**Ride-on electric pallet stacker**

**Who needs it and why**
- Warehouses that put pallets into racks from narrow aisles. Operators walk with the truck on short moves and ride it on long ones.

**What it must do**
- Class 1.6 t: lift 1,600 kg, centred 600 mm ahead of the load face, to 2.8 m, and 1,000 kg to 4.0 m.
- Reach full height with 1,000 kg in under 50 s.
- Lift the first 1.3 m without the truck growing taller.
- Travel at 7.5 km/h or more, laden, with a rider.
- Work 5 h on a charge at a mean draw of 1.1 kW. One person changes the battery without a hoist.

**Limits**
- Pass a door 2,250 mm high.
- Be no wider than the 800 mm pallet.
- Parked, reach no more than 1,200 mm behind the load face.
- Weigh at most 1,600 kg with battery.

**What it fits**
- EUR pallet, EN 13698-1: 1,200 x 800 x 144 mm, entered from its 800 side. The two openings are 227.5 mm wide and 100 mm high, either side of a 145 mm centre block.

**People and safety**
- Rider up to 120 kg (1,200 N).
- Side supports for the rider hold 900 N at their ends.
- The truck brakes when the operator lets go.
- ISO 3691-1 applies.

**Where it works**
- Indoors, on dry, smooth, level floors.

**Volume, price and making**
- 600 a year, as a middle-priced product.
- We are a truck builder with plate, welding, machining, painting and assembly shops. Regular suppliers cover castings, forgings, mouldings, tube, rubber, hydraulics, drives and electronics.

# The design

**Carrying 1.6 t inside an 800 mm width**

The load weighs 15.7 kN and sits 600 ahead of the fork face. A counterbalanced truck at the limits, 1,600 kg and 1,200 long, has its centre about 600 behind the face. With its front axle right at the face it only just balances, so it has no margin. Legs outside the pallet would make the truck 800 + 2 x 130 = 1,060 wide.

The legs therefore go into the pallet's openings, under the forks. Each opening runs from 72.5 to 300 off centre, and each fork from 105 to 285. The fork is an inverted channel over the leg. The leg's top is at 80, the fork's skin starts at 84 and its top is at 90, which enters the 100 opening.

The bogie pins are 780 ahead of the face, so the load stays 180 behind them. The drive wheel is 1,535 behind the pins. The load puts 15.7 x 1,355 / 1,535 = 13.9 kN on the bogies, and I estimate 4.4 kN more from the truck. Wheels under a fork can be only Ø80, so each leg has two on a rocking bogie, at about 4.6 kN each.

The price is a track of 390. A load centred 3.6 m up would alone tip at atan(195 / 3,600) = 3.1°. Only the truck's own low mass improves on that.

**Forks**

Each fork is 6 mm plate, 180 x 60, with two 12 x 40 ribs. At the face it carries 7.85 kN x 600 mm, about 160 MPa before the heel plates help. Two 12 mm heel plates run from inside the fork through the carriage frame and up its back. I estimate 185 MPa at that joint, still to be tested, and the fatigue life of its welds has yet to be calculated.

**Reaching 4 m from under a 2.25 m door**

Two stages with these strokes would lift 1,440 + 1,470 = 2,910, and the forks would stop at 3.0 m. Three stages lift 2 x 1,440 + 1,470 = 4,350. The forks reach 4,440 and the closed mast is 2,040.

The outer rails are S355 channels, 140 deep. The inner two pairs are 119 deep, each with a welded strip as a track for the next head roller. That avoids a special J-shaped rolling.

A central ram with a 60 rod lifts the carriage first, through one sheave at 2:1. Two rams with 40 rods then raise the middle stage, and chains draw the inner stage after it. The main rams stand ahead of the outer rails, because only 53 is left between rails and battery wall and their collars are Ø70.

**Oil, rods and chains**

- Main rams: (153 + 2 x 1,880) kg x 9.81 = 38.4 kN on 2,513 mm², or 15.3 MPa.
- Free-lift ram: 2 x 1,733 kg x 9.81 = 34 kN on 2,827 mm², or 12.0 MPa. It needs less pressure, so it runs out first without a sequence valve.
- Main rod: π²EI/L² over 1,453 free length gives 120 kN, against 19.2 kN carried.
- Chains: two LH1044 break at 66.7 kN and carry 9.3 kN each. One LH1244 breaks at 97.9 kN and carries 17 kN.

At 55 mm/s the main rams take 0.138 L/s, which is 2.1 kW at 15.3 MPa. A bought 3.2 kW pump unit drives them. Hose-burst valves sit on the rams.

**Driving and steering**

The drive wheel is Ø230. At 196 rpm it gives 8.5 km/h. Rolling resistance at 2% of 31 kN is 620 N. The 2.2 kW motor and 20:1 gearbox give 100 Nm at full speed, or 870 N at the tyre, and 480 Nm peak. A sprung castor beside it gives way from 3.3 kN, which keeps weight on the drive wheel.

Laden, the drive wheel carries about 9.5 kN. Turning it at a standstill takes about 0.7 x 9,500 x 0.07 / 4 = 116 Nm. At a 460 mm tiller that is about 250 N by hand, so steering is electric. A 300 W gearmotor with a 20:130 gear pair gives 190 Nm at 69°/s. A slewing ring carries the unit.

**A platform that folds and guards that lock**

The platform is one iron casting with its ribs and hinge arms. A gas spring gives 24 Nm against its weight of 37 Nm, so it stays down when empty. A rider presses it onto steel stops 69 below the hinge. At the rear edge that pulls 1,200 x 400 / 69 = 7.0 kN on the hinge.

The guards are padded steel arms, locked up by a sprung pawl. A 900 N push sideways at the end gives 900 x 555 / (23 x 20² / 6) = 326 MPa in the arm's neck. S355 plate of this thickness yields at 345, which is too thin a margin, so the arms are S690QL plate, which costs more but yields at 690, a factor of 690 / 326 = 2.1. They turn on M20 fitted bolts with Ø21 shanks: one that takes the whole moment bends at 900 x 603 / (π x 21³ / 32) = 597 MPa, and grade 10.9 yields at 940, a factor of 1.6. A Ø17 shank would bend at 1,125.

**Battery and wiring**

The battery holds 24 V x 300 Ah = 7.2 kWh, and the shift takes 5.5 kWh, or 76%. It weighs 260 kg and rolls out to the left on six rollers once a latch is swung up. Lifting it out upward would need a hoist.

The free-lift hose and a sensor cable run over pulleys beside the chain sheaves. The hose's centre bends at radius 50, but its inside at (100 - 14.5) / 2 = 43, where it allows no less than 45. That is a miss, so the pulley's groove must grow to Ø90 or more. Motor leads have slack for ±90° of steering, and the tiller cable runs down through the hollow spindle.

**Making 600 a year**

- Chassis, stages and carriage: laser-cut plate and sawn sections, welded and powder coated. Plates between the bent skirt's legs stop 1.5 short on the right, to take up bend scatter.
- Rams, pins, sheaves and hubs: turned. Load tyres are moulded onto grooved hubs.
- Platform: sand cast, with 1.5 to 2° of draft and ribs that meet in tees, so no crossing freezes last.
- Hood, sill and top cover: moulded ABS. The hood's walls lean 3.5° or more where its mould halves shut.
- Motors, gearbox, pump, castor, bearings, chains and controllers: bought.

**Assembly and service**

Weld and coat the frames first. Then fit the bogies, the panel with its controllers, the drive unit and the rams. Lower the stages in from above, and shim and bolt the head rollers. Chains, hoses, pump and battery follow, then platform, covers, guards and tiller. The battery lid lifts off for charging. With the guards raised, six screws free the sill and then the hood. The top cover comes off only after the tiller, whose turret is wider than the cover's opening.

**Check against the brief**

- 1,600 kg to 2.8 m, 1,000 kg to 4.0 m: the forks reach 4.44 m. Sideways stability is to be worked out from the joint centre of truck and load at both heights, then tested on a tilt table, and nothing on the truck enforces the load chart. An aluminium capacity plate, glued to the left of the mast screen, shows the chart to the operator, as is usual on stackers.
- Under 50 s: 1,470 / 100 + 2,880 / 110 = 41 s by calculation; to be tested.
- Free lift of 1.3 m: met, 1.47 m.
- 7.5 km/h: 8.5 by calculation; to be tested, since the rolling resistance is assumed.
- 5 h per charge: 76% of capacity; to be tested.
- Battery change without a hoist: met, onto a trolley at bed height. With friction of 0.2 on the rollers' spindles the push is 260 x 9.81 x 0.2 x 10 / 30 = 170 N, which one person can give. The trolley isn't in the model yet.
- Door 2,250: met, 2,040. Width 800: met, 763 over a pipe fitting on the right.
- 1,200 behind the face: met, 1,061 with the platform folded.
- Mass 1,600 kg: estimated at 1,450; to be weighed.
- EUR pallet: met, from the 800 side, with forks 180 wide, their tops 90 above the floor, in openings of 227.5 x 100.
- Rider of 120 kg: to be tested. The skirt's rear panel twists by about 1.2°, so the platform's edge sinks some 9 mm. Before release, the stress that this repeats in the hinge lugs' welds needs a calculation too.
- Guards at 900 N: to be tested.
- Braking on release: a gas spring raises the tiller and a switch applies the brake near upright; to be tested.
- ISO 3691-1: to be tested.
- Middle price: not costed. Suppliers' prices and our shop hours must be added up before the design is released. The three cover moulds are spread over only 600 trucks a year.

One further limit: the legs clear the floor by 20 over a 1,535 wheelbase. A sharp ramp crest above about 5% would ground them.

design.py (build123d, millimetres) builds the pieces and their assembly, and ends with product, the parts list, where each made piece names the folder of its shop programs. Part 1 of 6:

FILE: design.py
"""Electric platform pallet stacker, 1.6 t, with a triplex full free lift mast.

x runs from the fork face (0) back to the platform, y to the truck's right, z up from the floor.
"""
import math
from functools import cache
from types import SimpleNamespace as Sizes

from build123d import *


# Chassis
HALF_WIDTH = 380
SIDE_T = 8
EDGE_BREAK = 0.3  # on the cut edges of plates and bars that a hand meets and that are too large to tumble: they are brushed before bending and welding
INSIDE = HALF_WIDTH - SIDE_T
SKIRT_X, SKIRT_Z, SILL_Z = 270, 30, 130
REAR = 945
SKIRT_PATH = [(SKIRT_X, -HALF_WIDTH), (815, -HALF_WIDTH), (REAR, -312), (REAR, 312), (815, HALF_WIDTH), (SKIRT_X, HALF_WIDTH)]
SKIRT_RADIUS = 12
SKIRT_PLAY = 1.5  # weld gap: the plates between the bent skirt's legs bear on the left leg and stop short of the right one
IN_SKIRT = INSIDE - SKIRT_PLAY
SKIRT_STEP_X, SKIRT_STEP_Z, SKIRT_PEAK_Z, SKIRT_REAR_Z = 790, 176, 238, 190
CHEEK_X, CHEEK_REAR, CHEEK_TOP = 102, 303, 1062
BAY_FRONT, BAY_REAR = 318, 595
FRONT_WALL_T, FLOOR_T = 10, 10
WALL_X = BAY_REAR + SIDE_T
FOOT_Z, FOOT_T = 80, 20
FOOT_TOP = FOOT_Z + FOOT_T
DRIVE_Z, DRIVE_T, DRIVE_EDGE = 340, 20, 880
DRIVE_TOP = DRIVE_Z + DRIVE_T
DECK_Z, DECK_T = 860, 10
DECK_TOP = DECK_Z + DECK_T
BELT_Z = 877
LID_TOP, LID_T, LID_RADIUS = 895, 2, 3
LID_PATH = [(HALF_WIDTH, 858), (HALF_WIDTH, LID_TOP), (-HALF_WIDTH, LID_TOP), (-HALF_WIDTH, 858)]
LEDGE, LEDGE_T, LEDGE_L = 30, 4, 690
LID_REAR = 585  # it lifts past the tiller turret
BATTERY_X, BATTERY_Z, BATTERY_W, BATTERY_L, BATTERY_H = 321, 140, 271, 716, 672
BED_YS, BED_ROLLER_D, BED_ROLLER_L, BED_SPINDLE_D, BED_SPINDLE_L, BEARER_W = range(-325, 326, 130), 30, 222, 10, 252, 25  # the roller bed
BED_X, BED_Z = (BAY_FRONT + BAY_REAR) / 2, BATTERY_Z - BED_ROLLER_D / 2
KEEP_Z, KEEP_W, KEEP_T = BATTERY_Z + BATTERY_H + 3, 20, 10  # bars that hold the battery down and close the bay's right side
LATCH_HALF, LATCH_T, LATCH_DROP, LATCH_PIN_D = 19, 10, 55, 10
LATCH_X, LATCH_Y, LATCH_Z = BAY_REAR - LATCH_HALF, -BATTERY_L / 2 - 1, KEEP_Z + 21
GROMMET_D, LEAD_Z, BATTERY_LEAD_YS, MAST_LEAD_Y, WEB_HOLE, WEB_ZS = 20, 838, (170, 142), 300, (268, 347), (500, 1030)
HOSE_Z = 92  # the oil hoses run between the legs and the roller bed

# Legs and load wheels
LEG_Y, LEG_W, LEG_Z, LEG_H, LEG_FRONT = 195, 110, 20, 60, -640
LEG_CHEEK_T, LEG_SEAM, NOSE_ROOT = 10, -500, -880
NOSE_ANGLE, NOSE_RADIUS = 22.5, 15
NOSE_HALF = LEG_W / 2 + LEG_CHEEK_T
NOSE_PATH = [(0, NOSE_HALF), (-NOSE_HALF / math.tan(math.radians(NOSE_ANGLE)), 0), (0, -NOSE_HALF)]
BOGIE_X, BOGIE_PITCH, BOGIE_T, BOGIE_Y = -780, 52, 12, 42
LOAD_WHEEL_D, LOAD_WHEEL_W, LOAD_HUB_D = 80, 70, 64
AXLE_Z, AXLE_D, BOGIE_BUSH_D = LOAD_WHEEL_D / 2, 20, 23
TYRE_KEYS, TYRE_KEY_W, TYRE_KEY_DEPTH = (-24, -8, 8, 24), 6, 2  # grooves in the hub that key the tyre
BOGIE_PIN, WHEEL_AXLE, WHEEL_SPACER = (AXLE_D - 0.04, NOSE_HALF), (AXLE_D - 0.01, BOGIE_Y + BOGIE_T), (27, AXLE_D + 0.2, BOGIE_Y - LOAD_WHEEL_W / 2 - 0.1)

# Mast: each rail is (front face x, depth, outer face y, flange width, wall, length)
OUTER = Sizes(x=115, depth=140, y=322, width=52, wall=16, length=1915)
MIDDLE = Sizes(x=116, depth=119, y=267, width=44, wall=15, length=1930)
INNER = Sizes(x=97, depth=119, y=220, width=44, wall=15, length=1930)
for rail in (OUTER, MIDDLE, INNER):
    rail.rear, rail.centre, rail.web, rail.tips = rail.x + rail.depth, rail.x + rail.depth / 2, rail.y - rail.wall, rail.y - rail.width
STAGE_STROKE, STAGE_LIFT, FREE_STROKE = 1440, 785, 735
STAGE_FOOT = FOOT_TOP + 10
OUTER.z, MIDDLE.z, INNER.z = FOOT_TOP, STAGE_FOOT + STAGE_LIFT, STAGE_FOOT + 2 * STAGE_LIFT
for rail in (OUTER, MIDDLE, INNER):
    rail.top = rail.z + rail.length
MIDDLE.strip, INNER.strip, STRIP_START, STRIP_BEVEL = 33, 28, 130, 6
MIDDLE.roller_z, INNER.roller_z = 60, 50
OUTER.head_z, MIDDLE.head_z = 1825, 1890
OUTER.head_d, MIDDLE.head_d, BIG_ROLLER_D, SMALL_ROLLER_D = 88.4, 88.4, 107.7, 88.4
OUTER.head_x, MIDDLE.head_x = MIDDLE.rear - MIDDLE.wall - OUTER.head_d / 2 - 0.1, INNER.rear - INNER.wall - MIDDLE.head_d / 2 - 0.1
OUTER.gap, MIDDLE.gap = OUTER.web - MIDDLE.y, MIDDLE.web - INNER.y
OUTER.wear_y, MIDDLE.wear_y = 288, 236
STUB_D, STUB_PILOT, STUB_SHOULDER, SHIM_T = 35, 20, 2.5, 1.5  # each roller is shimmed from 0 to 3 to set the side play
HEAD_BOLT_D, HEAD_PIN_D, HEAD_PIN_R, HEAD_NOTCH_Z, HEAD_NOTCH_R = 21, 6, 17.5, 1845, 12
TOP_TIE_X, TOP_TIE_Z, TOP_TIE_H, TIE_T = 375, 1930, 90, 20
TIE_RIB_T, TIE_RIB_H, TIE_RIB_L = 6, 45, 600
ACCESSORY_X, ACCESSORY_SCREW_ZS, ACCESSORY_HOLE_Z = 349, (1947, 1975), 2003  # two screws and a lead's hole for a work lamp, in each side of the top tie
MID_TIE_X, MID_TIE_Z, MID_TIE_T = 288, 975, 15
ANCHOR_Z, LUG_T = 1790, 25
CLAMP_Z, CLAMP_HALF, CLAMP_SCREW, CLAMP_EAR, CLAMP_GAP = 1745, 44, 37, 20, 1
SCREEN_X, SCREEN_Y, SCREEN_ZS, SCREEN_T = MID_TIE_X + MID_TIE_T, 296, (1130, 1420, 1700), 5
CAPACITY_Y, CAPACITY_Z, CAPACITY_W, CAPACITY_H, CAPACITY_T = -230, 1500, 100, 140, 1  # in line with the left rails, where it hides least
BUFFER_D, BUFFER_H, BUFFER_SQUEEZE = 25, 20, 3
# The lowered middle stage presses two buffers in by 5 and then stands on steel pads
MAST_BUFFER_D, MAST_BUFFER_H, MAST_BUFFER_SQUEEZE, MAST_BUFFER_X, MAST_BUFFER_Y = 40, 25, 5, 265, 240
STOP_PAD_X, STOP_PAD_Y, STOP_PAD_L, STOP_PAD_W, STOP_PAD_T = 185, 260, 80, 30, STAGE_FOOT - FOOT_TOP
MAGNET_Y, MAGNET_Z = -245, 1675

# Chains and sheaves
CHAIN_Y, CHAIN_X = 200, 235
# Leaf chains ISO 4347 LH1044 and LH1244: plate height, width over the pins, pin, the anchor's head and slot, the clevis pin's head and length, and the sheave's pitch diameter
MAIN_CHAIN = Sizes(h=15, w=24, pin=6, head=26, slot=15.2, pin_head=(10, 2), pin_l=32, pitch_d=100)
FREE_CHAIN = Sizes(h=18, w=32, pin=8, head=34, slot=20, pin_head=(14, 3), pin_l=40, pitch_d=134)
SPLIT_PIN_D, SPLIT_PIN_END = 1.6, 3.5  # each clevis pin has a head at one end and a split pin this far from the other
MAIN_PITCH_D, FREE_PITCH_D, SHEAVE_FLANGE = MAIN_CHAIN.pitch_d, FREE_CHAIN.pitch_d, 2.5
SHEAVE_X, SHEAVE_Z = CHAIN_X + MAIN_PITCH_D / 2, MIDDLE.top - 75
SHEAVE_PIN_D, SHEAVE_BEARING_D, SHEAVE_BEARING_W, EAR_T = 25, 47, 30, 15
HOSE_Y, HOSE_D, PULLEY_W, PULLEY_FLANGE = 157, 14.5, 22, 3  # thermoplastic mast hose SAE 100R18 DN8, 210 bar, least radius 45
FEED_HOSE_D = 16.6  # SAE 100R18 DN10 from the pump to each main ram, least radius 51
SHEAVE_SPACER = (33, SHEAVE_PIN_D + 0.3, MIDDLE.y - TIE_T - CHAIN_Y - SHEAVE_BEARING_W / 2 - 0.2)
HEAD_TIE_X, HEAD_TIE_H, HEAD_TIE_T = 345, 55, 25
INNER_LUG_Z = INNER.z + 195
SEAT_Z, SEAT_T = INNER.z + 35, 20
INNER_TIE_Z, INNER_TIE_H, INNER_TIE_T = INNER.z + 495, 40, 10
BARREL_LUG_Z, SADDLE_Z, SADDLE_HALF, SADDLE_SCREW = INNER.z + 640, INNER_TIE_Z + (INNER_TIE_H - TIE_T) / 2, 52, 42
GUSSET_T, LUG_GUSSET_Y, SEAT_GUSSET_Y = 10, 20, 47
ANCHOR_RISE, ANCHOR_HEAD, ANCHOR_PIN, ANCHOR_STEM, LOCK_PIN_Z = 20, 56, 44, 52, -46  # from the top of its lug; the thread leaves 10 to take up the chain

# Rams: single acting, with oil all round the rod
MAIN = Sizes(rod=40, bore=50, tube=60, collar=70, thread=56, x=78, y=316, z=FOOT_TOP, stop=1840, rod_l=1505)
FREE = Sizes(rod=60, bore=70, tube=80, collar=90, thread=76, x=172, y=0, z=SEAT_Z + SEAT_T, rod_l=802)
MAIN.lead_in, FREE.lead_in, LEAD_IN_ANGLE = 1.8, 5, 15  # each rod enters its seals over a cone; the main rod's, too long for the lathe, is ground and short
FOOT_BEVEL = 3.5  # for the weld to the barrel
RAM_FOOT, RAM_SPIGOT, PISTON_L, COLLAR_L, COLLAR_BELOW, GLAND_L, SOCKET = 35, 8, 25, 85, 45, 52, 10
FREE.stop = FREE.z + RAM_FOOT + RAM_SPIGOT + PISTON_L + FREE_STROKE
MAIN.rod_z, FREE.rod_z = MAIN.stop - STAGE_STROKE + STAGE_LIFT, FREE.stop
for ram in (MAIN, FREE):
    ram.barrel_l, ram.rod_top = ram.stop - COLLAR_BELOW + SOCKET - ram.z - RAM_FOOT, ram.rod_z + ram.rod_l
G38, G38_PITCH, G14, G14_PITCH = 16.66, 1.337, 13.16, 1.337  # ISO 228 oil ports G3/8 and G1/4
# Each foot's neck reaches through its seat, and the hose-burst valve clamps a bonded seal on the neck's turned face
FOOT_PORT_D, FOOT_NECK_D, FOOT_NECK_L, FOOT_BORE, FOOT_THREAD_L = 26, 25.5, FOOT_T + 1, 15.25, 18
FOOT_SEAL_D, FOOT_SEAL_T, VALVE_STUD, VALVE_NIPPLE = 23.8, 2, 14, 13
VALVE_DROP = FOOT_NECK_L + FOOT_SEAL_T
NIPPLE_DROP = VALVE_DROP + VALVE_NIPPLE
ROD_THREAD_D, ROD_THREAD_PITCH, ROD_THREAD_L, ROD_RELIEF, PISTON_SCREW_Z = 42, 1.5, 22, (39.6, 3), 12  # the free ram's piston is its end stop, and screws on its rod
PORT_Z, PORT_FACE_D, GLAND_PITCH, GLAND_SHOULDER, GLAND_THREAD, SEAL_GROOVE, COLLAR_RELIEF = 30, 22, 1.5, 40, (12, 33), (22, 29), (50, 55)
# The rod bracket's tapered leg runs down the middle rail, with a land of 8 for the weld at each side and under the rail's notch
ROD_BRACKET_T, ROD_BRACKET_LEG, ROD_BRACKET_LAND, ROD_BRACKET_TOE, ROD_BRACKET_LEAN, ROD_BRACKET_R = 42, 138, 8, 243, 15, 10
ROD_BRACKET_KNEE = ROD_BRACKET_TOE + ROD_BRACKET_LEG * math.tan(math.radians(ROD_BRACKET_LEAN))
CROSSHEAD_T, CROSSHEAD_PIN, CROSSHEAD_HALF = 25, 100, 19
KEEPER_D, KEEPER_Z = 8, CROSSHEAD_PIN + 83  # a pin 3 above the chain keeps it on the sheave when it goes slack
PIPE_D, PIPE_WALL, PIPE_RADIUS, PIPE_X, PIPE_Y, PIPE_Z = 12, 1.5, 24, 403, MAIN.y + 50, 1905
JUNCTION_TOP = ANCHOR_Z + LUG_T + 25
PIPE_PATH = [(MAIN.x, PIPE_Y, MAIN.stop - COLLAR_BELOW + PORT_Z + 10), (MAIN.x, PIPE_Y, PIPE_Z), (PIPE_X, PIPE_Y, PIPE_Z), (PIPE_X, -HOSE_Y, PIPE_Z), (PIPE_X, -HOSE_Y, JUNCTION_TOP - 5)]
JUNCTION_SCREWS = (356, 380)

# Carriage, with heights as it stands lowered
CARRIAGE_LIFT = 2 * STAGE_LIFT + 2 * FREE_STROKE
FORK_L, FORK_W, FORK_H, FORK_T, FORK_RADIUS, FORK_TOP, FORK_NOSE = 1150, 180, 60, 6, 12, 90, 220
FORK_PATH = [(FORK_W / 2, -FORK_H), (FORK_W / 2, 0), (-FORK_W / 2, 0), (-FORK_W / 2, -FORK_H)]
RIB_T, RIB_H, FORK_TAPER, EDGE_T, EDGE_W = 12, 40, 240, 12, 20
FORK_NOSE_ANGLE, FORK_NOSE_RADIUS, FORK_NOSE_H = 18, 20, 34
FORK_NOSE_PATH = [(0, FORK_W / 2), (-FORK_W / 2 / math.tan(math.radians(FORK_NOSE_ANGLE)), 0), (0, -FORK_W / 2)]
FORK_UNDER, NOTCH_HALF = FORK_TOP - FORK_T, FORK_W / 2 - FORK_T - RIB_T
HEEL_T, HEEL_FRONT, HEEL_REAR, HEEL_TOP, HEEL_BAR_H = 12, -470, 65, 225, 25  # the heel plates end short of the load wheels' cheeks
FRAME_HALF, FRAME_T, FRAME_Z, FRAME_TOP, WINDOW_Z, WINDOW_TOP = 335, 25, 30, 565, 230, 440
BRACKET_Y, BRACKET_T = INNER.web - MIDDLE.gap, 20
CARRIAGE_ROLLER_ZS = (160, 515)
CARRIAGE_LUG_Z, BACKREST_Z = 150, 180
INNER_TOP_TIE_H = 60
HEEL_Z = INNER.top - INNER_TOP_TIE_H - BUFFER_H + BUFFER_SQUEEZE - CARRIAGE_LIFT
PALLET_L, PALLET_W, BOARD_T, PALLET_BLOCK = 1200, 800, 22, 78  # EN 13698-1 pallet
CARTON = (500, 400, 338)

# Drive unit, castor and pump
STEER_X, STEER_Y = 755, -180
DRIVE_WHEEL_D, DRIVE_WHEEL_W, DRIVE_HUB_D, WHEEL_PCD = 230, 70, 190, 80
DRIVE_AXLE_Z = DRIVE_WHEEL_D / 2
LAYSHAFT_Y, BEVEL_RATIO, HELICAL_RATIO = -75, 5, 4
MODULE, GEAR_TEETH, PINION_TEETH, GEAR_T, BACKLASH = 2, 130, 20, 15, 0.25
GEAR_Z, GEAR_BORE, PINION_Z, PINION_W, PINION_BORE = 292, 154, 290.5, 18, 18
REGISTER, NECK_D, NECK_Z = 6, 43, 311  # the motor's spigot enters the gearbox; the gear motor's bearing neck ends just over the pinion
KEY_W, KEYWAY_TO = 6, 11.8  # keyway DIN 6885
PINION_SHOULDER_D, PINION_DRAW = 25, 0.5  # the shaft ends short of the pinion's face, so that the end screw clamps the pinion on the shoulder
PINION_SHAFT_END = PINION_Z + PINION_DRAW - DRIVE_TOP
MOTOR_SHAFT_D, BRAKE_KEY_W, BRAKE_KEYWAY_TO, BRAKE_DISC_D, BRAKE_DISC_T = 25, 8, 15.8, 115, 13.6  # key 8 x 7 DIN 6885
PINION_ANGLE, STOP_LUG_ANGLE, STOP_SPREAD = 60, 200, 102
STOP_R, STOP_W, STOP_H, STOP_T = 135, 25, 50, 15
RING_Z, RING_H, MOTOR_PCD, RING_PCD = GEAR_Z + GEAR_T, 30, 180, 232
MOTOR_FLANGE_TOP, MOTOR_TOP, BRAKE_H, BRAKE_PCD = RING_Z + RING_H + 12, 590, 55, 132
CASTOR_X, CASTOR_Y, CASTOR_D, CASTOR_W, CASTOR_TRAIL, CASTOR_H, CASTOR_PAD_T = 775, 240, 150, 54, 40, 200, 15
CASTOR_AXLE, CASTOR_PIVOT, CASTOR_SWING, CASTOR_STOP_R = CASTOR_D / 2 - CASTOR_H, -35, 5, 32  # the wheel rises 6.5 against the springs
CASTOR_SPRINGS, CASTOR_SPRING_Z, CASTOR_SPRING_L = [(30, -44), (30, 44)], -110, 70  # 89 free: they give way from 3.3 kN on the wheel
POST_W, POST_WALL = 90, 6
CASTOR_HOLES = [(x, y) for x in (-64, 64) for y in (-50, 50)]
PUMP_X, PUMP_Y = 704, 210
TANK_FRONT, TANK_REAR, TANK_HALF, TANK_H = -88, 141, 134, 190  # 10 L inside; filled with 8.6, it keeps 25 over the strainer when the rams have taken their 5.7
TANK_FOOT_REAR, TANK_FOOT_HALF, STRAINER_Z, STRAINER_H = 105, 156, 12, 20
PUMP_HOLES = [(x, s * (TANK_FOOT_HALF - 10)) for x in (TANK_FRONT + 20, TANK_FOOT_REAR - 20) for s in (-1, 1)]
NIPPLE_Z, NIPPLE_YS, VALVE_TOP, PUMP_AXIS, PUMP_MOTOR_H, PUMP_STUD_Z = TANK_H + 26, (-78, -56), TANK_H + 52, -45, 188, 128
PUMP_TIES, TANK_SCREWS = ([(s * x, PUMP_AXIS + t * y) for s in (-1, 1) for t in (-1, 1)] for x, y in ((46, 46), (64, 50)))
PANEL_T = 8
PANEL_X = WALL_X + PANEL_T
PANEL_HOLES = [(y, z) for y in (-316, 88) for z in (537, 808)]
# Each unit on the panel: centre (y, z), width, height, depth, and its screws' places from that centre
CONTROLLER = Sizes(y=-10, z=650, w=160, h=230, depth=70, holes=[(y, z) for y in (-68, 68) for z in (-105, 105)])
STEER_BOX = Sizes(y=-276, z=735, w=96, h=120, depth=42, holes=[(0, -52), (0, 52)])
CONTACTOR = Sizes(y=-195, z=750, w=50, h=100, depth=58, holes=[(0, -42), (0, 42)])
MAIN_FUSE = Sizes(y=-130, z=750, w=36, h=120, depth=26, holes=[(0, -52), (0, 52)])
FUSE_BOX = Sizes(y=-285, z=610, w=70, h=90, depth=30, holes=[(0, -37), (0, 37)])
HORN = Sizes(y=-185, z=610, w=64, h=96, depth=26, holes=[(0, -40), (0, 40)])
PANEL_UNITS = (CONTROLLER, STEER_BOX, CONTACTOR, MAIN_FUSE, FUSE_BOX, HORN)
PLUG_Y, PLUG_Z, PLUG_HALF, PLUG_L, PLUG_SCREW = 40, 844, 36, 100, 44

# Covers: the hood's plan at ARC_Z leans forward on an arc of ARC_R
ARC_Z, ARC_R, HOOD_SECTIONS = 200, 3600, (140, 400, 660, 920)
SHUT_OFF_DRAFT, ROOT_R = 3.5, 1.5  # walls that a mould's halves shut along lean this much, and moulded walls meet in this radius
HOOD_WALL, HOOD_FRONT, HOOD_TIP, HOOD_EDGE, HOOD_CROWN, GROOVE_FLOOR, HOOD_BOTTOM = 4, 815, 938, 912, 922, 888, 243
HOOD_RIM = HOOD_FRONT + 3
GROOVE_Y, GROOVE_W, WINDOW_BOTTOM = 285, 44, 800
SEAT_WALL, SEAT_HOLE, SEAT_D = 4, 9.5, 15  # under each shoulder screw, with room for the plastic to grow
HOOD_SEATS = [(x, x + SEAT_WALL, z) for x, z in ((DRIVE_EDGE, DRIVE_Z + DRIVE_T / 2), (834, 770))]  # chassis face, screw seat, height
SHIELD_Z, SHIELD_T, SPRUE_HOLE = 770, 3, 16
SHIELD = [(-106, 62, 8), (-100, -50, 14), (0, -72, 80), (100, -50, 14), (106, 62, 8)]
SILL_HALF, SILL_WALL, SILL_BOTTOM, SILL_KNEE, SILL_TOP, SILL_SCREW = 304, SEAT_WALL, 145, 197, 262, (270, 168)
SILL_GROOVES, SILL_CORNER = (-141, 0, 141), 6
COVER_Z, COVER_TOP, COVER_WALL, COVER_EDGE = BELT_Z + 2, 915, 3.5, 22
COVER_PLAN = [(597, -HALF_WIDTH, 26), (750, -HALF_WIDTH, 60), (860, -323, 30), (860, 323, 30), (750, HALF_WIDTH, 60), (597, HALF_WIDTH, 26)]
COVER_WELL_D, COVER_WELL_WALL, COVER_ROOT_R = 18, 2.5, 1.75
COVER_SCREWS = [(x, y) for x in (640, 750) for y in (-215, 215)]
STOP_AT, KEY_AT, DISPLAY_AT = (690, 130), (670, -300), (700, -130)
STOP_STROKE, STOP_WELL_D, STOP_WELL_DEPTH = 8, 80, 22  # fingers reach under the button to pull it out
RAIL_D, RAIL_WALL, RAIL_RADIUS, RAIL_Y, DESK_Y = 25, 3, 50, -352, 145
RAIL_SPACER_L = SCREEN_T + 1
RAIL_X = SCREEN_X + RAIL_SPACER_L + RAIL_D / 2
RAIL_PATH = [(RAIL_X, -245, ANCHOR_Z - RAIL_D / 2), (RAIL_X, RAIL_Y, ANCHOR_Z - RAIL_D / 2), (RAIL_X, RAIL_Y, 955), (RAIL_X, DESK_Y, 955), (RAIL_X, DESK_Y, 1310)]
RAIL_SCREW_Z, RAIL_TOP_SCREW_Y, DESK_SCREW_ZS = 1042, 265, (1276, 1296)
DESK_W, DESK_T, DESK_RADIUS = 250, 4, 10
DESK_PATH = [(RAIL_X + RAIL_D / 2, 1306), (RAIL_X + RAIL_D / 2, 1258), (548, 992), (572, 1012)]

# Platform, in its own frame about the hinge
HINGE_X, HINGE_Z, PLATFORM_TILT, PLATFORM_FOLD = 985, 118, 6, 82
PLATFORM_TOP, PLATFORM_SKIN, PLATFORM_RIB, PLATFORM_L, PLATFORM_HALF, NECK_HALF, ARM_W, ARM_DEPTH, DRAFT = 22, 8, 9, 400, 245, 115, 30, 98, 1.5
HINGE_LUG_Y, HINGE_LUG_T, HINGE_PIN_D, HINGE_BUSH_D, HINGE_FLANGE_T = 118.5, 12, 20, 23, 1.5
HINGE_SHIM_T = 1.5  # the cast neck has 2 of room at each bush, and shims from 0 to 3.5 leave 0.5 of it
CROSS_RIB_X, CROSS_RIB_STAGGER, RIB_CORNER = 215, 45, 6  # the ribs meet in tees, so that no crossing freezes last
PLATFORM_BUFFER, ARM_FRONT = (100, 75), -28
PLATFORM_STOP_Z, PLATFORM_STOP_H, PLATFORM_STOP_T = 49, 24, 25  # a rider presses the buffers in by 5 and stands level on these blocks
CRANK, STRUT_FOOT, STRUT_Y = (-12, -43), (645, 75), 80.5
PLATFORM_SENSOR, PLATFORM_LEAD_Y = (974, 84), -190
MAT_T, MAT_HALF = 5, [(PLATFORM_L - 10, PLATFORM_HALF - 10, 40), (70, PLATFORM_HALF - 10, 22), (36, 100, 20)]

# Side guards, as they hang
GUARD_X, GUARD_Z, GUARD_SWING, GUARD_CORE_T, GUARD_PAD_T, GUARD_COVER = 812, 850, 80, 20, 34, 6
GUARD_PAD = [(836, 846, 11), (860, 700, 300), (880, 520, 300), (891, 380, 300), (895, 247, 14), (976, 247, 14), (982, 452, 20), (918, 520, 60), (897, 700, 300), (868, 858, 11)]
GUARD_EYE = [(922, 440, 4), (952, 442, 4), (920, 480, 4)]
GUARD_HUB_R, GUARD_BOLT_D, GUARD_PIN_R, GUARD_PIN_ANGLE, GUARD_PIN_D = 42, 21, 29, 222, 10
GUARD_PLATE_T, GUARD_BOSS_T, FRICTION_T = 12, 15, 3
GUARD_BOSS_Y = GROOVE_Y - GUARD_CORE_T / 2 - FRICTION_T - GUARD_BOSS_T
GUARD_PLATE_Y = GUARD_BOSS_Y - GUARD_PLATE_T
# A sprung pawl hooks into the raised guard's hub until a thumb pushes it forward
PAWL_ANGLE, PAWL_REACH, PAWL_DEPTH, PAWL_TOOTH, PAWL_BACK, PAWL_PLAY, PAWL_T, PAWL_PIN_D, PAWL_SHOULDER = 40, 48, 8, 16, 30, 0.4, 18, 16, 35
PAWL_Y = GUARD_BOSS_Y + (GUARD_BOSS_T + PAWL_SHOULDER - PAWL_T) / 2  # the end play takes the plate's tolerance
PAWL_TAIL, PAWL_SPRING_D, PAWL_SPRING_L, PAWL_SOCKET, PAWL_SEAT_T = (-36, -22), 10, 26, 4, 12
PAWL_FLAG, PAWL_FLAG_L, PAWL_FLAG_GAP = (-62, -10), 18, 7.5  # the tail's top edge lies 7.5 under its switch's centre, and passes it only as the tooth goes home

# Tiller: the arm's frame has its origin on the pitch pin and z along the arm
TILLER_X, DOME_Z, DOME_R, DOME_H, SLOT_FLOOR, SLOT_W = 660, 918, 72, 94, 936, 43
PITCH_X, PITCH_Z, PITCH_PIN_D, TILLER_LEAN = 630, 968, 12, 7
TILLER_ANCHOR, STRUT_PIN_D, STRUT_TOP, TILLER_STOP, STOP_PIN_D = (647, 947), 8, (-7, 200), (705, 945.5), 10
ARM_HALF, ARM_T, ARM_Y, SLEEVE_START, NECK, HEAD_OFFSET = 20, 6, 15, 103, 282, 8
HOUSING_Z, HOUSING_TOP, HOUSING_PCD, TURRET_PIN_R, TURRET_PIN_D = 825, 907, 88, 27, 8
HOUSING_FLANGE_T, RIM_CUT, SPINDLE_D, SPINDLE_BORE, SPINDLE_NUT_H = 8, (TURRET_PIN_D / 2, 7), 20, 10, 8.5
SPINDLE_FLANGE_D, SPINDLE_TOP, TURRET_SCREW_Z, TURRET_SCREWS = 68, DOME_Z + 3, SLOT_FLOOR - 8.5, [(x, y) for x in (-14, 14) for y in (-13, 13)]
TURRET_BORE, DOWEL_PRESS = 16, 0.03
SPINDLE_SPACER = (26, SPINDLE_D + 0.5, HOUSING_TOP - HOUSING_Z - 32)  # the nut clamps both inner rings through it
# A sector at the foot of the blade covers the tiller switch's end face from 11 to 69 degrees of pitch; beyond, either way, the truck brakes
SECTOR_R, SECTOR_HUB_R, SECTOR_ANGLES, BLADE_TOE = 31, 19, (231, 289), (26, 14)
TILLER_SWITCH_X, TILLER_SWITCH_GAP, TILLER_SWITCH_EYE, TILLER_SWITCH_SCREWS = 609.5, 1.5, 15, (-21.5, -12.5)
TILLER_SWITCH_Y = ARM_Y - TILLER_SWITCH_GAP
TURRET_PINS, TURRET_PIN_HALF = (((PITCH_X, PITCH_Z), PITCH_PIN_D, DOWEL_PRESS), (TILLER_ANCHOR, STRUT_PIN_D, DOWEL_PRESS), (TILLER_STOP, STOP_PIN_D, 0)), 35
SHELL_WALL, FRAME_HALF_T, POD_HALF_T, TANG_T = 3, 18, 34, 8
HEAD_PLAN = [(30, 4, 16), (202, 86, 55), (220, 192, 45), (0, 206, 200), (-220, 192, 45), (-202, 86, 55), (-30, 4, 16)]
HAND_HOLE = [(64, 104, 10), (176, 110, 18), (186, 162, 16), (64, 170, 10)]
POD_PLAN = [(32, -30, 22), (58, 82, 120), (50, 216, 22), (-50, 216, 22), (-58, 82, 120), (-32, -30, 22)]
SHELL_SCREWS = [(-150, 86), (150, 86), (-196, 138), (196, 138), (-84, 185), (84, 185)]
NECK_SCREW, TANG_SCREWS, HEAD_RIBS = (0, 36), [(0, 12), (0, 90)], (6, 45)
SHELL_WELL_D, TANG_WELL_D, WELL_CORNER = 10.2, 13, 1
TANG_FACE, TANG_SEAT = ARM_HALF + HEAD_OFFSET, 2.5
THROTTLE_U, BOARD_U, BOARD_Z = 137, 78, 8
BOARD_SIZE, BOARD_CORNER, BOARD_HOLE_D, BOARD_HOLES = (76, 50, 1.6), 3, 3.2, [(x, y) for x in (-33, 33) for y in (-20, 20)]
BOARD_PLUGS = {"throttle": (-21, 18), "lower": (-11, 18), "horn": (-2, 18), "belly": (8, 18), "raise": (18, 18), "bus": (11, -18), "tiller switch": (-11, -18)}
THROTTLE_EARS = [(-28, THROTTLE_U + 14), (28, THROTTLE_U - 14)]
ROCKERS, HORN_BUTTON = [(-14, 172), (14, 172)], (0, 112)
BELLY_U, BELLY_TRAVEL, ROCKER_SWING = 221, 4, 12

X, Y, Z = Vector(1, 0, 0), Vector(0, 1, 0), Vector(0, 0, 1)
BOTH = (-1, 1)
UPRIGHT = (Align.CENTER, Align.CENTER, Align.MIN)


# ---------------------------------------------------------------- sketches and features
def polar(r, angle, centre=(0, 0)):
    return centre[0] + r * math.cos(math.radians(angle)), centre[1] + r * math.sin(math.radians(angle))


def circle_of(count, d, start=0, centre=(0, 0)):
    return [polar(d / 2, start + 360 * k / count, centre) for k in range(count)]


def rounded_path(points, radii, closed):
    """Lines through the points, with an arc of its radius at each corner."""
    points, edges, spans = [Vector(p) for p in points], [], []
    for k, (p, r) in enumerate(zip(points, radii)):
        if not r:
            spans.append((p, None, p))
            continue
        u, v = (points[k - 1] - p).normalized(), (points[(k + 1) % len(points)] - p).normalized()
        half = math.acos(u.dot(v)) / 2
        spans.append((p + u * (r / math.tan(half)), p + (u + v).normalized() * (r / math.sin(half) - r), p + v * (r / math.tan(half))))
    for k, (start, middle, end) in enumerate(spans):
        if middle is not None:
            edges.append(Edge.make_three_point_arc(start, middle, end))
        if (closed or k + 1 < len(spans)) and (end - spans[(k + 1) % len(spans)][0]).length > 1e-6:
            edges.append(Edge.make_line(end, spans[(k + 1) % len(spans)][0]))
    return Wire(edges)


def anticlockwise(points):
    area = sum(a[0] * b[1] - a[1] * b[0] for a, b in zip(points, points[1:] + points[:1]))
    return points if area > 0 else points[::-1]


def sketch(points, z=0):
    """A face through corners (x, y) or (x, y, radius)."""
    points = anticlockwise(list(points))
    return Face(rounded_path([(*p[:2], z) for p in points], [p[2] if len(p) > 2 else 0 for p in points], True))


def rectangle(x0, x1, y0, y1, r=0):
    return [(x0, y0, r), (x1, y0, r), (x1, y1, r), (x0, y1, r)]


def mirrored(half):
    """A whole outline from its half at positive y."""
    return [*half, *((p[0], -p[1], *p[2:]) for p in half[::-1] if p[1])]


def beside(points, d, closed=True):
    """The corners moved d to the left, their radii kept concentric."""
    moved = []
    for k, p in enumerate(points):
        a, b, c = (Vector(q[:2]) for q in (points[k - 1], p, points[(k + 1) % len(points)]))
        u, v = (b - a).normalized(), (c - b).normalized()
        u, v = (v, v) if k == 0 and not closed else (u, u) if k == len(points) - 1 and not closed else (u, v)
        q = b + Z.cross(u + v) * (d / (1 + u.dot(v)))
        moved.append((q.X, q.Y, p[2] - math.copysign(1, u.cross(v).Z) * d if len(p) > 2 and p[2] else 0))
    return moved


def inset(points, d):
    return beside(anticlockwise(list(points)), d)


def bent_section(path, t, radius):
    """Sheet of thickness t on the left of the path, bent with that inside radius."""
    turns = [Vector(b[0] - a[0], b[1] - a[1]).cross(Vector(c[0] - b[0], c[1] - b[1])).Z for a, b, c in zip(path, path[1:], path[2:])]
    face = [(*p, r) for p, r in zip(path, [0, *(radius + t * (turn > 0) for turn in turns), 0])]
    return sketch(face + beside(face, t, closed=False)[::-1])


def angle_section(w, h, t):
    return sketch([(0, 0), (w, 0), (w, t), (t, t), (t, h), (0, h)])


def at(point, way=Z):
    return Plane(point, z_dir=way).location


def block(x0, x1, y0, y1, z0, z1, r=0, mode=Mode.ADD):
    extrude(sketch(rectangle(*sorted((x0, x1)), *sorted((y0, y1)), r), z0), z1 - z0, dir=Z, mode=mode)


def post(d, length, *spots, way=Z, mode=Mode.ADD):
    with Locations(*(at(spot, way) for spot in spots)):
        Cylinder(d / 2, length, align=UPRIGHT, mode=mode)


def hole(d, depth, *spots, way=Z):
    post(d, depth, *spots, way=way, mode=Mode.SUBTRACT)


def cone(d0, d1, length, *spots, way=Z, mode=Mode.ADD):
    with Locations(*(at(spot, way) for spot in spots)):
        Cone(d0 / 2, d1 / 2, length, align=UPRIGHT, mode=mode)


def hexagon(across, z0, z1, mode=Mode.ADD):
    extrude(sketch(circle_of(6, across / math.cos(math.pi / 6)), z0), z1 - z0, dir=Z, mode=mode)


def turned(section, mode=Mode.ADD):
    """A section of (radius, z) corners, revolved about z."""
    revolve(Plane.XZ * sketch(section), Axis.Z, mode=mode)


def ring(outside, bore, z0, z1, c=0):
    r, b = outside / 2, bore / 2
    return [(b + c * bool(b), z0), (r - c, z0), (r, z0 + c), (r, z1 - c), (r - c, z1), (b + c * bool(b), z1), *([(b, z1 - c), (b, z0 + c)] if b else [])] if c else rectangle(b, r, z0, z1)


def swept_tube(path, d, wall, radius):
    line = rounded_path(path, [0, *[radius] * (len(path) - 2), 0], False)
    start = Plane(path[0], z_dir=Vector(path[1]) - Vector(path[0]))
    sweep(Face(Wire.make_circle(d / 2, start), [Wire.make_circle(d / 2 - wall, start)]), line)


def cushion(plan, height, edge, openings=(), draft=2):
    """A drafted body on z = 0 with a rounded top edge, as a moulded shell has it outside or inside."""
    lean = height * math.tan(math.radians(draft))
    with BuildPart() as body:
        loft([sketch(plan), sketch(inset(plan, lean), height)], ruled=True)
        for opening in openings:
            loft([sketch(opening), sketch(inset(opening, -lean), height)], ruled=True, mode=Mode.SUBTRACT)
        fillet(body.faces().sort_by(Axis.Z)[-1].edges(), edge)
    return body.part


def break_edges(plate, size, bent=None):
    """Chamfers the cut edges on both faces of a flat plate, or of a bent one of that thickness; size 0 leaves the blank as it is cut."""
    if bent:
        skin = plate.faces().filter_by(lambda face: 2 * face.area > bent * face.outer_wire().length)
        cuts = (plate.faces().filter_by(GeomType.PLANE) - skin).edges()
        edges = [edge for edge in skin.edges() if edge in cuts]
    else:
        edges = plate.faces().filter_by(Plane.XY).edges()
    if size:
        chamfer(edges, size)


def break_ends(bar, axis=Axis.Z):
    """Chamfers both sawn ends of a bar."""
    faces = bar.faces().sort_by(axis)
    chamfer(faces[0].edges() + faces[-1].edges(), EDGE_BREAK)


def gear_outline(teeth):
    """Involute teeth of 20 degrees, the first centred on +x."""
    pitch, pressure = MODULE * teeth / 2, math.radians(20)
    base, root, tip = pitch * math.cos(pressure), pitch - 1.25 * MODULE, pitch + MODULE
    involute = lambda a: math.tan(a) - a
    half = lambda r: math.degrees((math.pi * MODULE / 2 - BACKLASH) / (2 * pitch) + involute(pressure) - involute(math.acos(min(base / r, 1))))
    low, edges = max(base, root), []
    for k in range(teeth):
        a, b = 360 * k / teeth, 360 * (k + 1) / teeth
        for side in BOTH:
            edges.append(Edge.make_three_point_arc(*(polar(r, a + side * half(r)) for r in (low, (low + tip) / 2, tip))))
            if low > root:
                edges.append(Edge.make_line(polar(root, a + side * half(low)), polar(low, a + side * half(low))))
        edges.append(Edge.make_three_point_arc(polar(tip, a - half(tip)), polar(tip, a), polar(tip, a + half(tip))))
        edges.append(Edge.make_three_point_arc(polar(root, a + half(low)), polar(root, (a + b) / 2), polar(root, b - half(low))))
    return Face(Wire(edges))


def set_back(z):
    """How far the hood leans forward at height z."""
    return ARC_R - math.sqrt(ARC_R**2 - (z - ARC_Z) ** 2)


PINION_AT = polar(MODULE * (GEAR_TEETH + PINION_TEETH) / 2, PINION_ANGLE, (STEER_X, STEER_Y))
RING_SCREWS = circle_of(8, RING_PCD, PINION_ANGLE + 22.5)
ZERO_SENSOR = polar(STOP_R + 8, STOP_LUG_ANGLE + 35, (STEER_X, STEER_Y))  # the stop lug passes it at 35 degrees of steering
GEARMOTOR_SCREWS = circle_of(4, 84, PINION_ANGLE + 45)
GUARD_PIN = polar(GUARD_PIN_R, GUARD_PIN_ANGLE, (GUARD_X, GUARD_Z))
PAWL_AT = polar(-PAWL_REACH, PAWL_ANGLE, polar(GUARD_HUB_R - PAWL_DEPTH / 2, PAWL_ANGLE + 90, (GUARD_X, GUARD_Z)))  # in line with the tooth's pull
PAWL_LIFT = 2 * math.degrees(math.atan(PAWL_DEPTH / 2 / (PAWL_REACH + PAWL_PLAY)))  # it rides on the hanging guard's hub
PAWL_SPRING = PAWL_AT[0] + PAWL_TAIL[0], PAWL_AT[1] + PAWL_TAIL[1] + PAWL_SOCKET - PAWL_SPRING_L
PLATFORM_STOP_X = HINGE_X + ARM_FRONT + (HINGE_Z + PLATFORM_TOP - PLATFORM_STOP_Z) * math.tan(math.radians(DRAFT))
GUARD_SENSOR = PAWL_AT[0] + PAWL_FLAG[0], PAWL_AT[1] + PAWL_FLAG[1] + PAWL_FLAG_GAP
GUARD_SENSOR_Y, PLATFORM_SENSOR_Y, ZERO_SENSOR_DROP, SENSOR_L, SENSOR_NUT_H = PAWL_Y - 2, NECK_HALF + 0.5, 33, 45, 4  # each stands 2 off its target
HOUSING_SCREWS = circle_of(4, HOUSING_PCD, 45)
HEIGHT_SWITCH, SWITCH_PLATE_X, SWITCH_PLATE_T, SWITCH_SPACER_L, SWITCH_SEAT = (MIDDLE.rear + 24, -MAGNET_Y), MID_TIE_X + 10, 5, 50, 7.8
HEIGHT_SWITCH_Z = ANCHOR_Z + LUG_T + SWITCH_SPACER_L + SWITCH_PLATE_T  # the passing magnet flips it with the forks 1.8 m up
TOP_SWITCH_Y = BRACKET_Y - BRACKET_T - 17.5  # senses the roller bracket at the end of the free lift
HOSE_HOLE, LEAD_HOLE = (866, PUMP_Y + sum(NIPPLE_YS) / 2), (640, 28)


# ---------------------------------------------------------------- chassis weldment
def make_leg():
    with BuildPart() as p:
        block(LEG_FRONT, BAY_REAR, -LEG_W / 2, LEG_W / 2, 0, LEG_H)
        break_ends(p, Axis.X)
    return p.part


def make_leg_cheek(edge=EDGE_BREAK):
    with BuildPart() as p:
        extrude(sketch(rectangle(NOSE_ROOT, LEG_SEAM, LEG_Z, LEG_Z + LEG_H)), LEG_CHEEK_T)
        break_edges(p, edge)
        hole(BOGIE_BUSH_D, LEG_CHEEK_T, (BOGIE_X, AXLE_Z))
    return p.part


def pointed_nose(path, angle, t, radius, height, start, end, rise):
    """A strip bent to a point, whose lower edge rises between start and end along each wing."""
    extrude(bent_section(path, t, radius), height)
    wing = Plane((*path[0], 0), x_dir=Vector(path[1]) - Vector(path[0]), z_dir=(*polar(1, 90 + angle), 0))
    top = rise * wing.y_dir.Z
    cut = extrude(wing * sketch([(start, 0), (end, top), (2 * end, top), (2 * end, 0)]), 60, both=True, mode=Mode.PRIVATE).split(Plane.XZ, Keep.BOTTOM)
    add([cut, cut.mirror(Plane.XZ)], mode=Mode.SUBTRACT)


def make_leg_nose():
    with BuildPart() as p:
        pointed_nose(NOSE_PATH, NOSE_ANGLE, LEG_CHEEK_T, NOSE_RADIUS, LEG_H, 20, 100, 26)
    return p.part


def make_foot_plate(edge=EDGE_BREAK):
    with BuildPart() as p:
        front = mirrored([(CHEEK_X, INSIDE), (43, 350, 10), (43, 280, 10), (95, 270, 10)])
        extrude(sketch([(BAY_FRONT, IN_SKIRT), (SKIRT_X - 5, IN_SKIRT), (SKIRT_X - 15, INSIDE), *front, (BAY_FRONT, -INSIDE)]), FOOT_T)
        break_edges(p, edge)
        hole(FOOT_PORT_D, FOOT_T, *((MAIN.x, s * MAIN.y) for s in BOTH))
        hole(8, FOOT_T, *((MAST_BUFFER_X, s * MAST_BUFFER_Y) for s in BOTH))
    return p.part


def make_stop_pad():
    with BuildPart() as p:
        extrude(sketch(rectangle(-STOP_PAD_L / 2, STOP_PAD_L / 2, -STOP_PAD_W / 2, STOP_PAD_W / 2, 5)), STOP_PAD_T)
    return p.part


def make_mast_cheek(edge=EDGE_BREAK):
    with BuildPart() as p:
        extrude(sketch([(CHEEK_X, SKIRT_Z), (SKIRT_X, SKIRT_Z), (SKIRT_X, SILL_Z), (BAY_FRONT, SILL_Z), (BAY_FRONT, 885, 5), (CHEEK_REAR, 900, 10), (CHEEK_REAR, CHEEK_TOP, 5), (CHEEK_X, CHEEK_TOP, 5)]), SIDE_T)
        break_edges(p, edge)
    return p.part


def make_cheek_web():
    with BuildPart() as p:
        extrude(sketch(rectangle(125, MID_TIE_X, OUTER.y, INSIDE)), MID_TIE_T)
        hole(GROMMET_D, MID_TIE_T, WEB_HOLE)  # for the mast sensors' leads
    return p.part


def wall_outline(bottom, top):
    """A wall across the chassis, eased where it stands in the skirt."""
    return sketch([(-INSIDE, bottom), (IN_SKIRT, bottom), (IN_SKIRT, SILL_Z + 5), (INSIDE, SILL_Z + 15), (INSIDE, top), (-INSIDE, top)])


def make_front_wall(edge=EDGE_BREAK):
    with BuildPart() as p:
        extrude(wall_outline(FOOT_TOP, LID_TOP - LID_T), FRONT_WALL_T)
        break_edges(p, edge)
        hole(GROMMET_D, FRONT_WALL_T, *((s * MAST_LEAD_Y, LEAD_Z) for s in BOTH))  # for the mast sensors' leads
    return p.part


def make_battery_floor(edge=EDGE_BREAK):
    with BuildPart() as p:
        extrude(sketch(rectangle(BAY_FRONT, BAY_REAR, -INSIDE, IN_SKIRT)), FLOOR_T)
        for y in BED_YS:
            for length, width in ((BED_ROLLER_L + 4, BED_ROLLER_D + 4), (BED_SPINDLE_L + 1, BED_SPINDLE_D + 0.5)):
                block(BED_X - length / 2, BED_X + length / 2, y - width / 2, y + width / 2, 0, FLOOR_T, mode=Mode.SUBTRACT)
        break_edges(p, edge)
    return p.part


def make_roller_bearer():  # the rollers' spindles lie on it
    with BuildPart() as p:
        block(-BEARER_W / 2, BEARER_W / 2, 5 - INSIDE, INSIDE - 5, -FLOOR_T / 2, FLOOR_T / 2)
    return p.part


def make_battery_keep():
    with BuildPart() as p:
        block(-KEEP_W / 2, KEEP_W / 2, -KEEP_T / 2, KEEP_T / 2, 0, KEEP_Z - SILL_Z)
    return p.part


def make_latch_lug():
    with BuildPart() as p:
        half = LATCH_Z - KEEP_Z
        extrude(sketch([(-LATCH_HALF, -half, 4), (LATCH_HALF, -half), (LATCH_HALF, half), (-LATCH_HALF, half, 12)]), LATCH_T)
        hole(LATCH_PIN_D, LATCH_T, (0, 0))
    return p.part


def make_rear_wall(edge=EDGE_BREAK):
    with BuildPart() as p:
        extrude(wall_outline(LEG_Z + 10, BELT_Z), SIDE_T)
        break_edges(p, edge)
        hole(GROMMET_D, SIDE_T, *((y, LEAD_Z) for y in (*BATTERY_LEAD_YS, -MAST_LEAD_Y, MAST_LEAD_Y)))
        hole(28, SIDE_T, (-5, HOSE_Z), (35, HOSE_Z))
        hole(6, SIDE_T, *PANEL_HOLES)
        hole(5, SIDE_T, *((PLUG_Y + s * PLUG_SCREW, PLUG_Z) for s in BOTH))
    return p.part


def make_side_panel(edge=EDGE_BREAK):
    with BuildPart() as p:
        rear = HOOD_FRONT - 9
        with BuildSketch():
            with BuildLine():
                Polyline((rear - set_back(BELT_Z), BELT_Z), (BAY_REAR, BELT_Z), (BAY_REAR, SILL_Z), (SKIRT_STEP_X, SILL_Z), (SKIRT_STEP_X, SKIRT_STEP_Z), (rear, SKIRT_STEP_Z))
                ThreePointArc((rear, SKIRT_STEP_Z), (rear - set_back(550), 550), (rear - set_back(BELT_Z), BELT_Z))
            make_face()
        extrude(amount=SIDE_T, dir=Z)
        break_edges(p, edge)
    return p.part

def make_skirt(edge=EDGE_BREAK):
    with BuildPart() as p:
        extrude(Pos(0, 0, SKIRT_Z) * bent_section(SKIRT_PATH, SIDE_T, SKIRT_RADIUS), SKIRT_PEAK_Z - SKIRT_Z)
        block(SKIRT_X, SKIRT_STEP_X, -HALF_WIDTH, HALF_WIDTH, SILL_Z, SKIRT_PEAK_Z, mode=Mode.SUBTRACT)
        corner = Plane((*SKIRT_PATH[1], 0), x_dir=Vector(SKIRT_PATH[2]) - Vector(SKIRT_PATH[1]), z_dir=(Vector(SKIRT_PATH[2]) - Vector(SKIRT_PATH[1])).cross(Z))
        rise = extrude(corner * sketch([(-40, SKIRT_STEP_Z), (12, SKIRT_STEP_Z), (122, SKIRT_PEAK_Z - 1), (122, SKIRT_REAR_Z), (400, SKIRT_REAR_Z), (400, 300), (-40, 300)]), 300, both=True, mode=Mode.PRIVATE)
        add([rise, rise.mirror(Plane.XZ)], mode=Mode.SUBTRACT)
        break_edges(p, edge, bent=SIDE_T)
        extrude(Plane.YZ.offset(REAR) * sketch(rectangle(STRUT_Y - 16, STRUT_Y + 13, 60, 112, 8)), -SIDE_T, mode=Mode.SUBTRACT)
        hole(8, SIDE_T, *((REAR, s * PLATFORM_BUFFER[0], PLATFORM_BUFFER[1]) for s in BOTH), way=-X)
        hole(6, SIDE_T, *((REAR, s * SILL_SCREW[0], SILL_SCREW[1]) for s in BOTH), way=-X)
        hole(13, SIDE_T, (REAR, PLATFORM_BUFFER[0], PLATFORM_STOP_Z), way=-X)
        hole(GROMMET_D, SIDE_T, (REAR, PLATFORM_LEAD_Y, PLATFORM_SENSOR[1]), way=-X)
    return p.part


def make_drive_plate():
    with BuildPart() as p:
        extrude(sketch(mirrored([(900, 232, 10), (DRIVE_EDGE, 248, 10), (DRIVE_EDGE, 328, 10), (800, INSIDE), (WALL_X, INSIDE)])), DRIVE_T)
        hole(210, DRIVE_T, (STEER_X, STEER_Y))
        hole(9, DRIVE_T, *((STEER_X + x, STEER_Y + y) for x, y in RING_SCREWS))
        hole(12, DRIVE_T, ZERO_SENSOR)
        hole(52, DRIVE_T, PINION_AT)  # the gear motor shifts in it to set the mesh
        hole(6, DRIVE_T, *((PINION_AT[0] + x, PINION_AT[1] + y) for x, y in GEARMOTOR_SCREWS))
        hole(8, DRIVE_T, *((PUMP_X + x, PUMP_Y + y) for x, y in PUMP_HOLES))
        hole(GROMMET_D, DRIVE_T, LEAD_HOLE)
        x, y = HOSE_HOLE
        block(x - 12, x + 12, y - 24, y + 24, 0, DRIVE_T, 10, Mode.SUBTRACT)
        hole(6, 18, *((DRIVE_EDGE, s * GROOVE_Y, DRIVE_T / 2) for s in BOTH), way=-X)
    return p.part


def make_steering_stop():
    with BuildPart() as p:
        extrude(sketch([(-STOP_W / 2, -STOP_H, 3), (STOP_W / 2, -STOP_H, 3), (STOP_W / 2, 0), (-STOP_W / 2, 0)]), STOP_T)
    return p.part


def make_castor_post():
    with BuildPart() as p:
        height = DRIVE_Z - CASTOR_H - CASTOR_PAD_T
        outline = rectangle(-POST_W / 2, POST_W / 2, -POST_W / 2, POST_W / 2, 2 * POST_WALL)
        extrude(sketch(outline) - sketch(inset(outline, POST_WALL)), height, dir=Z)
    return p.part


def make_castor_pad():
    with BuildPart() as p:
        extrude(sketch(rectangle(-80, 80, -66, 66, 12)), CASTOR_PAD_T)
        hole(10, CASTOR_PAD_T, *CASTOR_HOLES)
        hole(20, CASTOR_PAD_T, (0, 0))
    return p.part


def make_deck():
    with BuildPart() as p:
        extrude(sketch(rectangle(WALL_X, 772, -GUARD_PLATE_Y, GUARD_PLATE_Y)), DECK_T)
        hole(64.5, DECK_T, (TILLER_X, 0))
        hole(6, DECK_T, *((TILLER_X + x, y) for x, y in HOUSING_SCREWS), *COVER_SCREWS)
        hole(44, DECK_T, STOP_AT, DISPLAY_AT)
        hole(5.5, DECK_T, *((STOP_AT[0] + s * 32, STOP_AT[1]) for s in BOTH))
    return p.part


def make_guard_plate():
    with BuildPart() as p:
        extrude(sketch([(WALL_X, 822), (672, 822, 20), (698, 788, 12), (764, 788, 20), (790, 748, 10), (836, 748, 5), (836, BELT_Z, 15), (WALL_X, BELT_Z)]), GUARD_PLATE_T)
        hole(GUARD_BOLT_D, GUARD_PLATE_T, (GUARD_X, GUARD_Z))
        hole(GUARD_PIN_D, GUARD_PLATE_T, GUARD_PIN)
        hole(12, GUARD_PLATE_T, GUARD_SENSOR, PAWL_AT)
    return p.part


def make_guard_boss():  # carries the pivot bolt, the stop pin and the pawl close to the arm
    with BuildPart() as p:
        front, rear, top = PAWL_AT[0] - 19, GUARD_X + 22, GUARD_Z + 22
        extrude(sketch([(front, 831, 16), (790, 812, 30), (rear, 826, 20), (rear, top, 20), (front, top - 4, 16)]), GUARD_BOSS_T)
        hole(PAWL_PIN_D, GUARD_BOSS_T, PAWL_AT)
        hole(GUARD_BOLT_D, GUARD_BOSS_T, (GUARD_X, GUARD_Z))
        hole(GUARD_PIN_D, GUARD_BOSS_T, GUARD_PIN)
    return p.part


def make_pawl_seat():
    with BuildPart() as p:
        root = GUARD_BOSS_Y - PAWL_Y - PAWL_T / 2
        extrude(sketch([(-12, root), (12, root), (12, 12, 6), (-12, 12, 6)]), PAWL_SEAT_T)
        hole(PAWL_SPRING_D + 1, PAWL_SOCKET, (0, 0, PAWL_SEAT_T), way=-Z)
    return p.part


def make_hood_tab():
    with BuildPart() as p:
        root = GUARD_BOSS_Y - GROOVE_Y
        extrude(sketch([(root, -15), (15, -15, 8), (15, 15, 8), (root, 15)]), SIDE_T)
        hole(6, SIDE_T, (0, 0))
    return p.part


def make_hinge_lug():
    with BuildPart() as p:
        extrude(sketch([(REAR, 36), (962, 36, 8), (990, 66, 15), (HINGE_X + 23, HINGE_Z + 22, 24), (REAR, HINGE_Z + 22)]), HINGE_LUG_T)
        hole(HINGE_BUSH_D, HINGE_LUG_T, (HINGE_X, HINGE_Z))
        hole(12, HINGE_LUG_T, PLATFORM_SENSOR)
    return p.part


def make_platform_stop():  # its face has the draft of the platform's arm
    with BuildPart() as p:
        half, reach = PLATFORM_STOP_H / 2, PLATFORM_STOP_X - REAR
        lean = half * math.tan(math.radians(DRAFT))
        extrude(sketch([(0, -half), (reach + lean, -half), (reach - lean, half), (0, half)]), PLATFORM_STOP_T)
        hole(12, reach + lean, (0, 0, PLATFORM_STOP_T / 2), way=X)
    return p.part


def make_strut_lug():
    with BuildPart() as p:
        x, z = STRUT_FOOT
        extrude(sketch([(WALL_X, z - 25), (x + 14, z - 12, 10), (x + 14, z + 12, 10), (WALL_X, z + 25)]), HINGE_LUG_T)
        hole(6, HINGE_LUG_T, STRUT_FOOT)
    return p.part


def make_lid_ledge():
    with BuildPart() as p:
        extrude(angle_section(LEDGE, LEDGE, LEDGE_T), LEDGE_L / 2, both=True)
    return p.part


# ---------------------------------------------------------------- mast
def channel(rail, hand):
    """A rail's section, its web's back on y = 0 and its flanges toward the middle of the truck."""
    w, t, d = -hand * rail.width, -hand * rail.wall, rail.depth / 2
    return sketch([(-d, 0), (d, 0), (d, w), (d - rail.wall, w), (d - rail.wall, t), (rail.wall - d, t), (rail.wall - d, w), (-d, w)])


def head_roller_holes(rail, hand):
    for d, x in ((HEAD_BOLT_D, 0), (HEAD_PIN_D, HEAD_PIN_R)):
        hole(d, rail.wall, (rail.head_x - rail.centre + x, 0, rail.head_z), way=-hand * Y)


def make_outer_rail(hand):
    with BuildPart() as p:
        rail = OUTER
        extrude(channel(rail, hand), rail.length)
        break_ends(p)
        head_roller_holes(rail, hand)
        hole(12, rail.wall, (rail.depth / 2, hand * (rail.wear_y - rail.y), rail.length - 40), way=-X)
        hole(6, rail.wall, *((rail.depth / 2, hand * (SCREEN_Y - rail.y), z - rail.z) for z in SCREEN_ZS), way=-X)
    return p.part
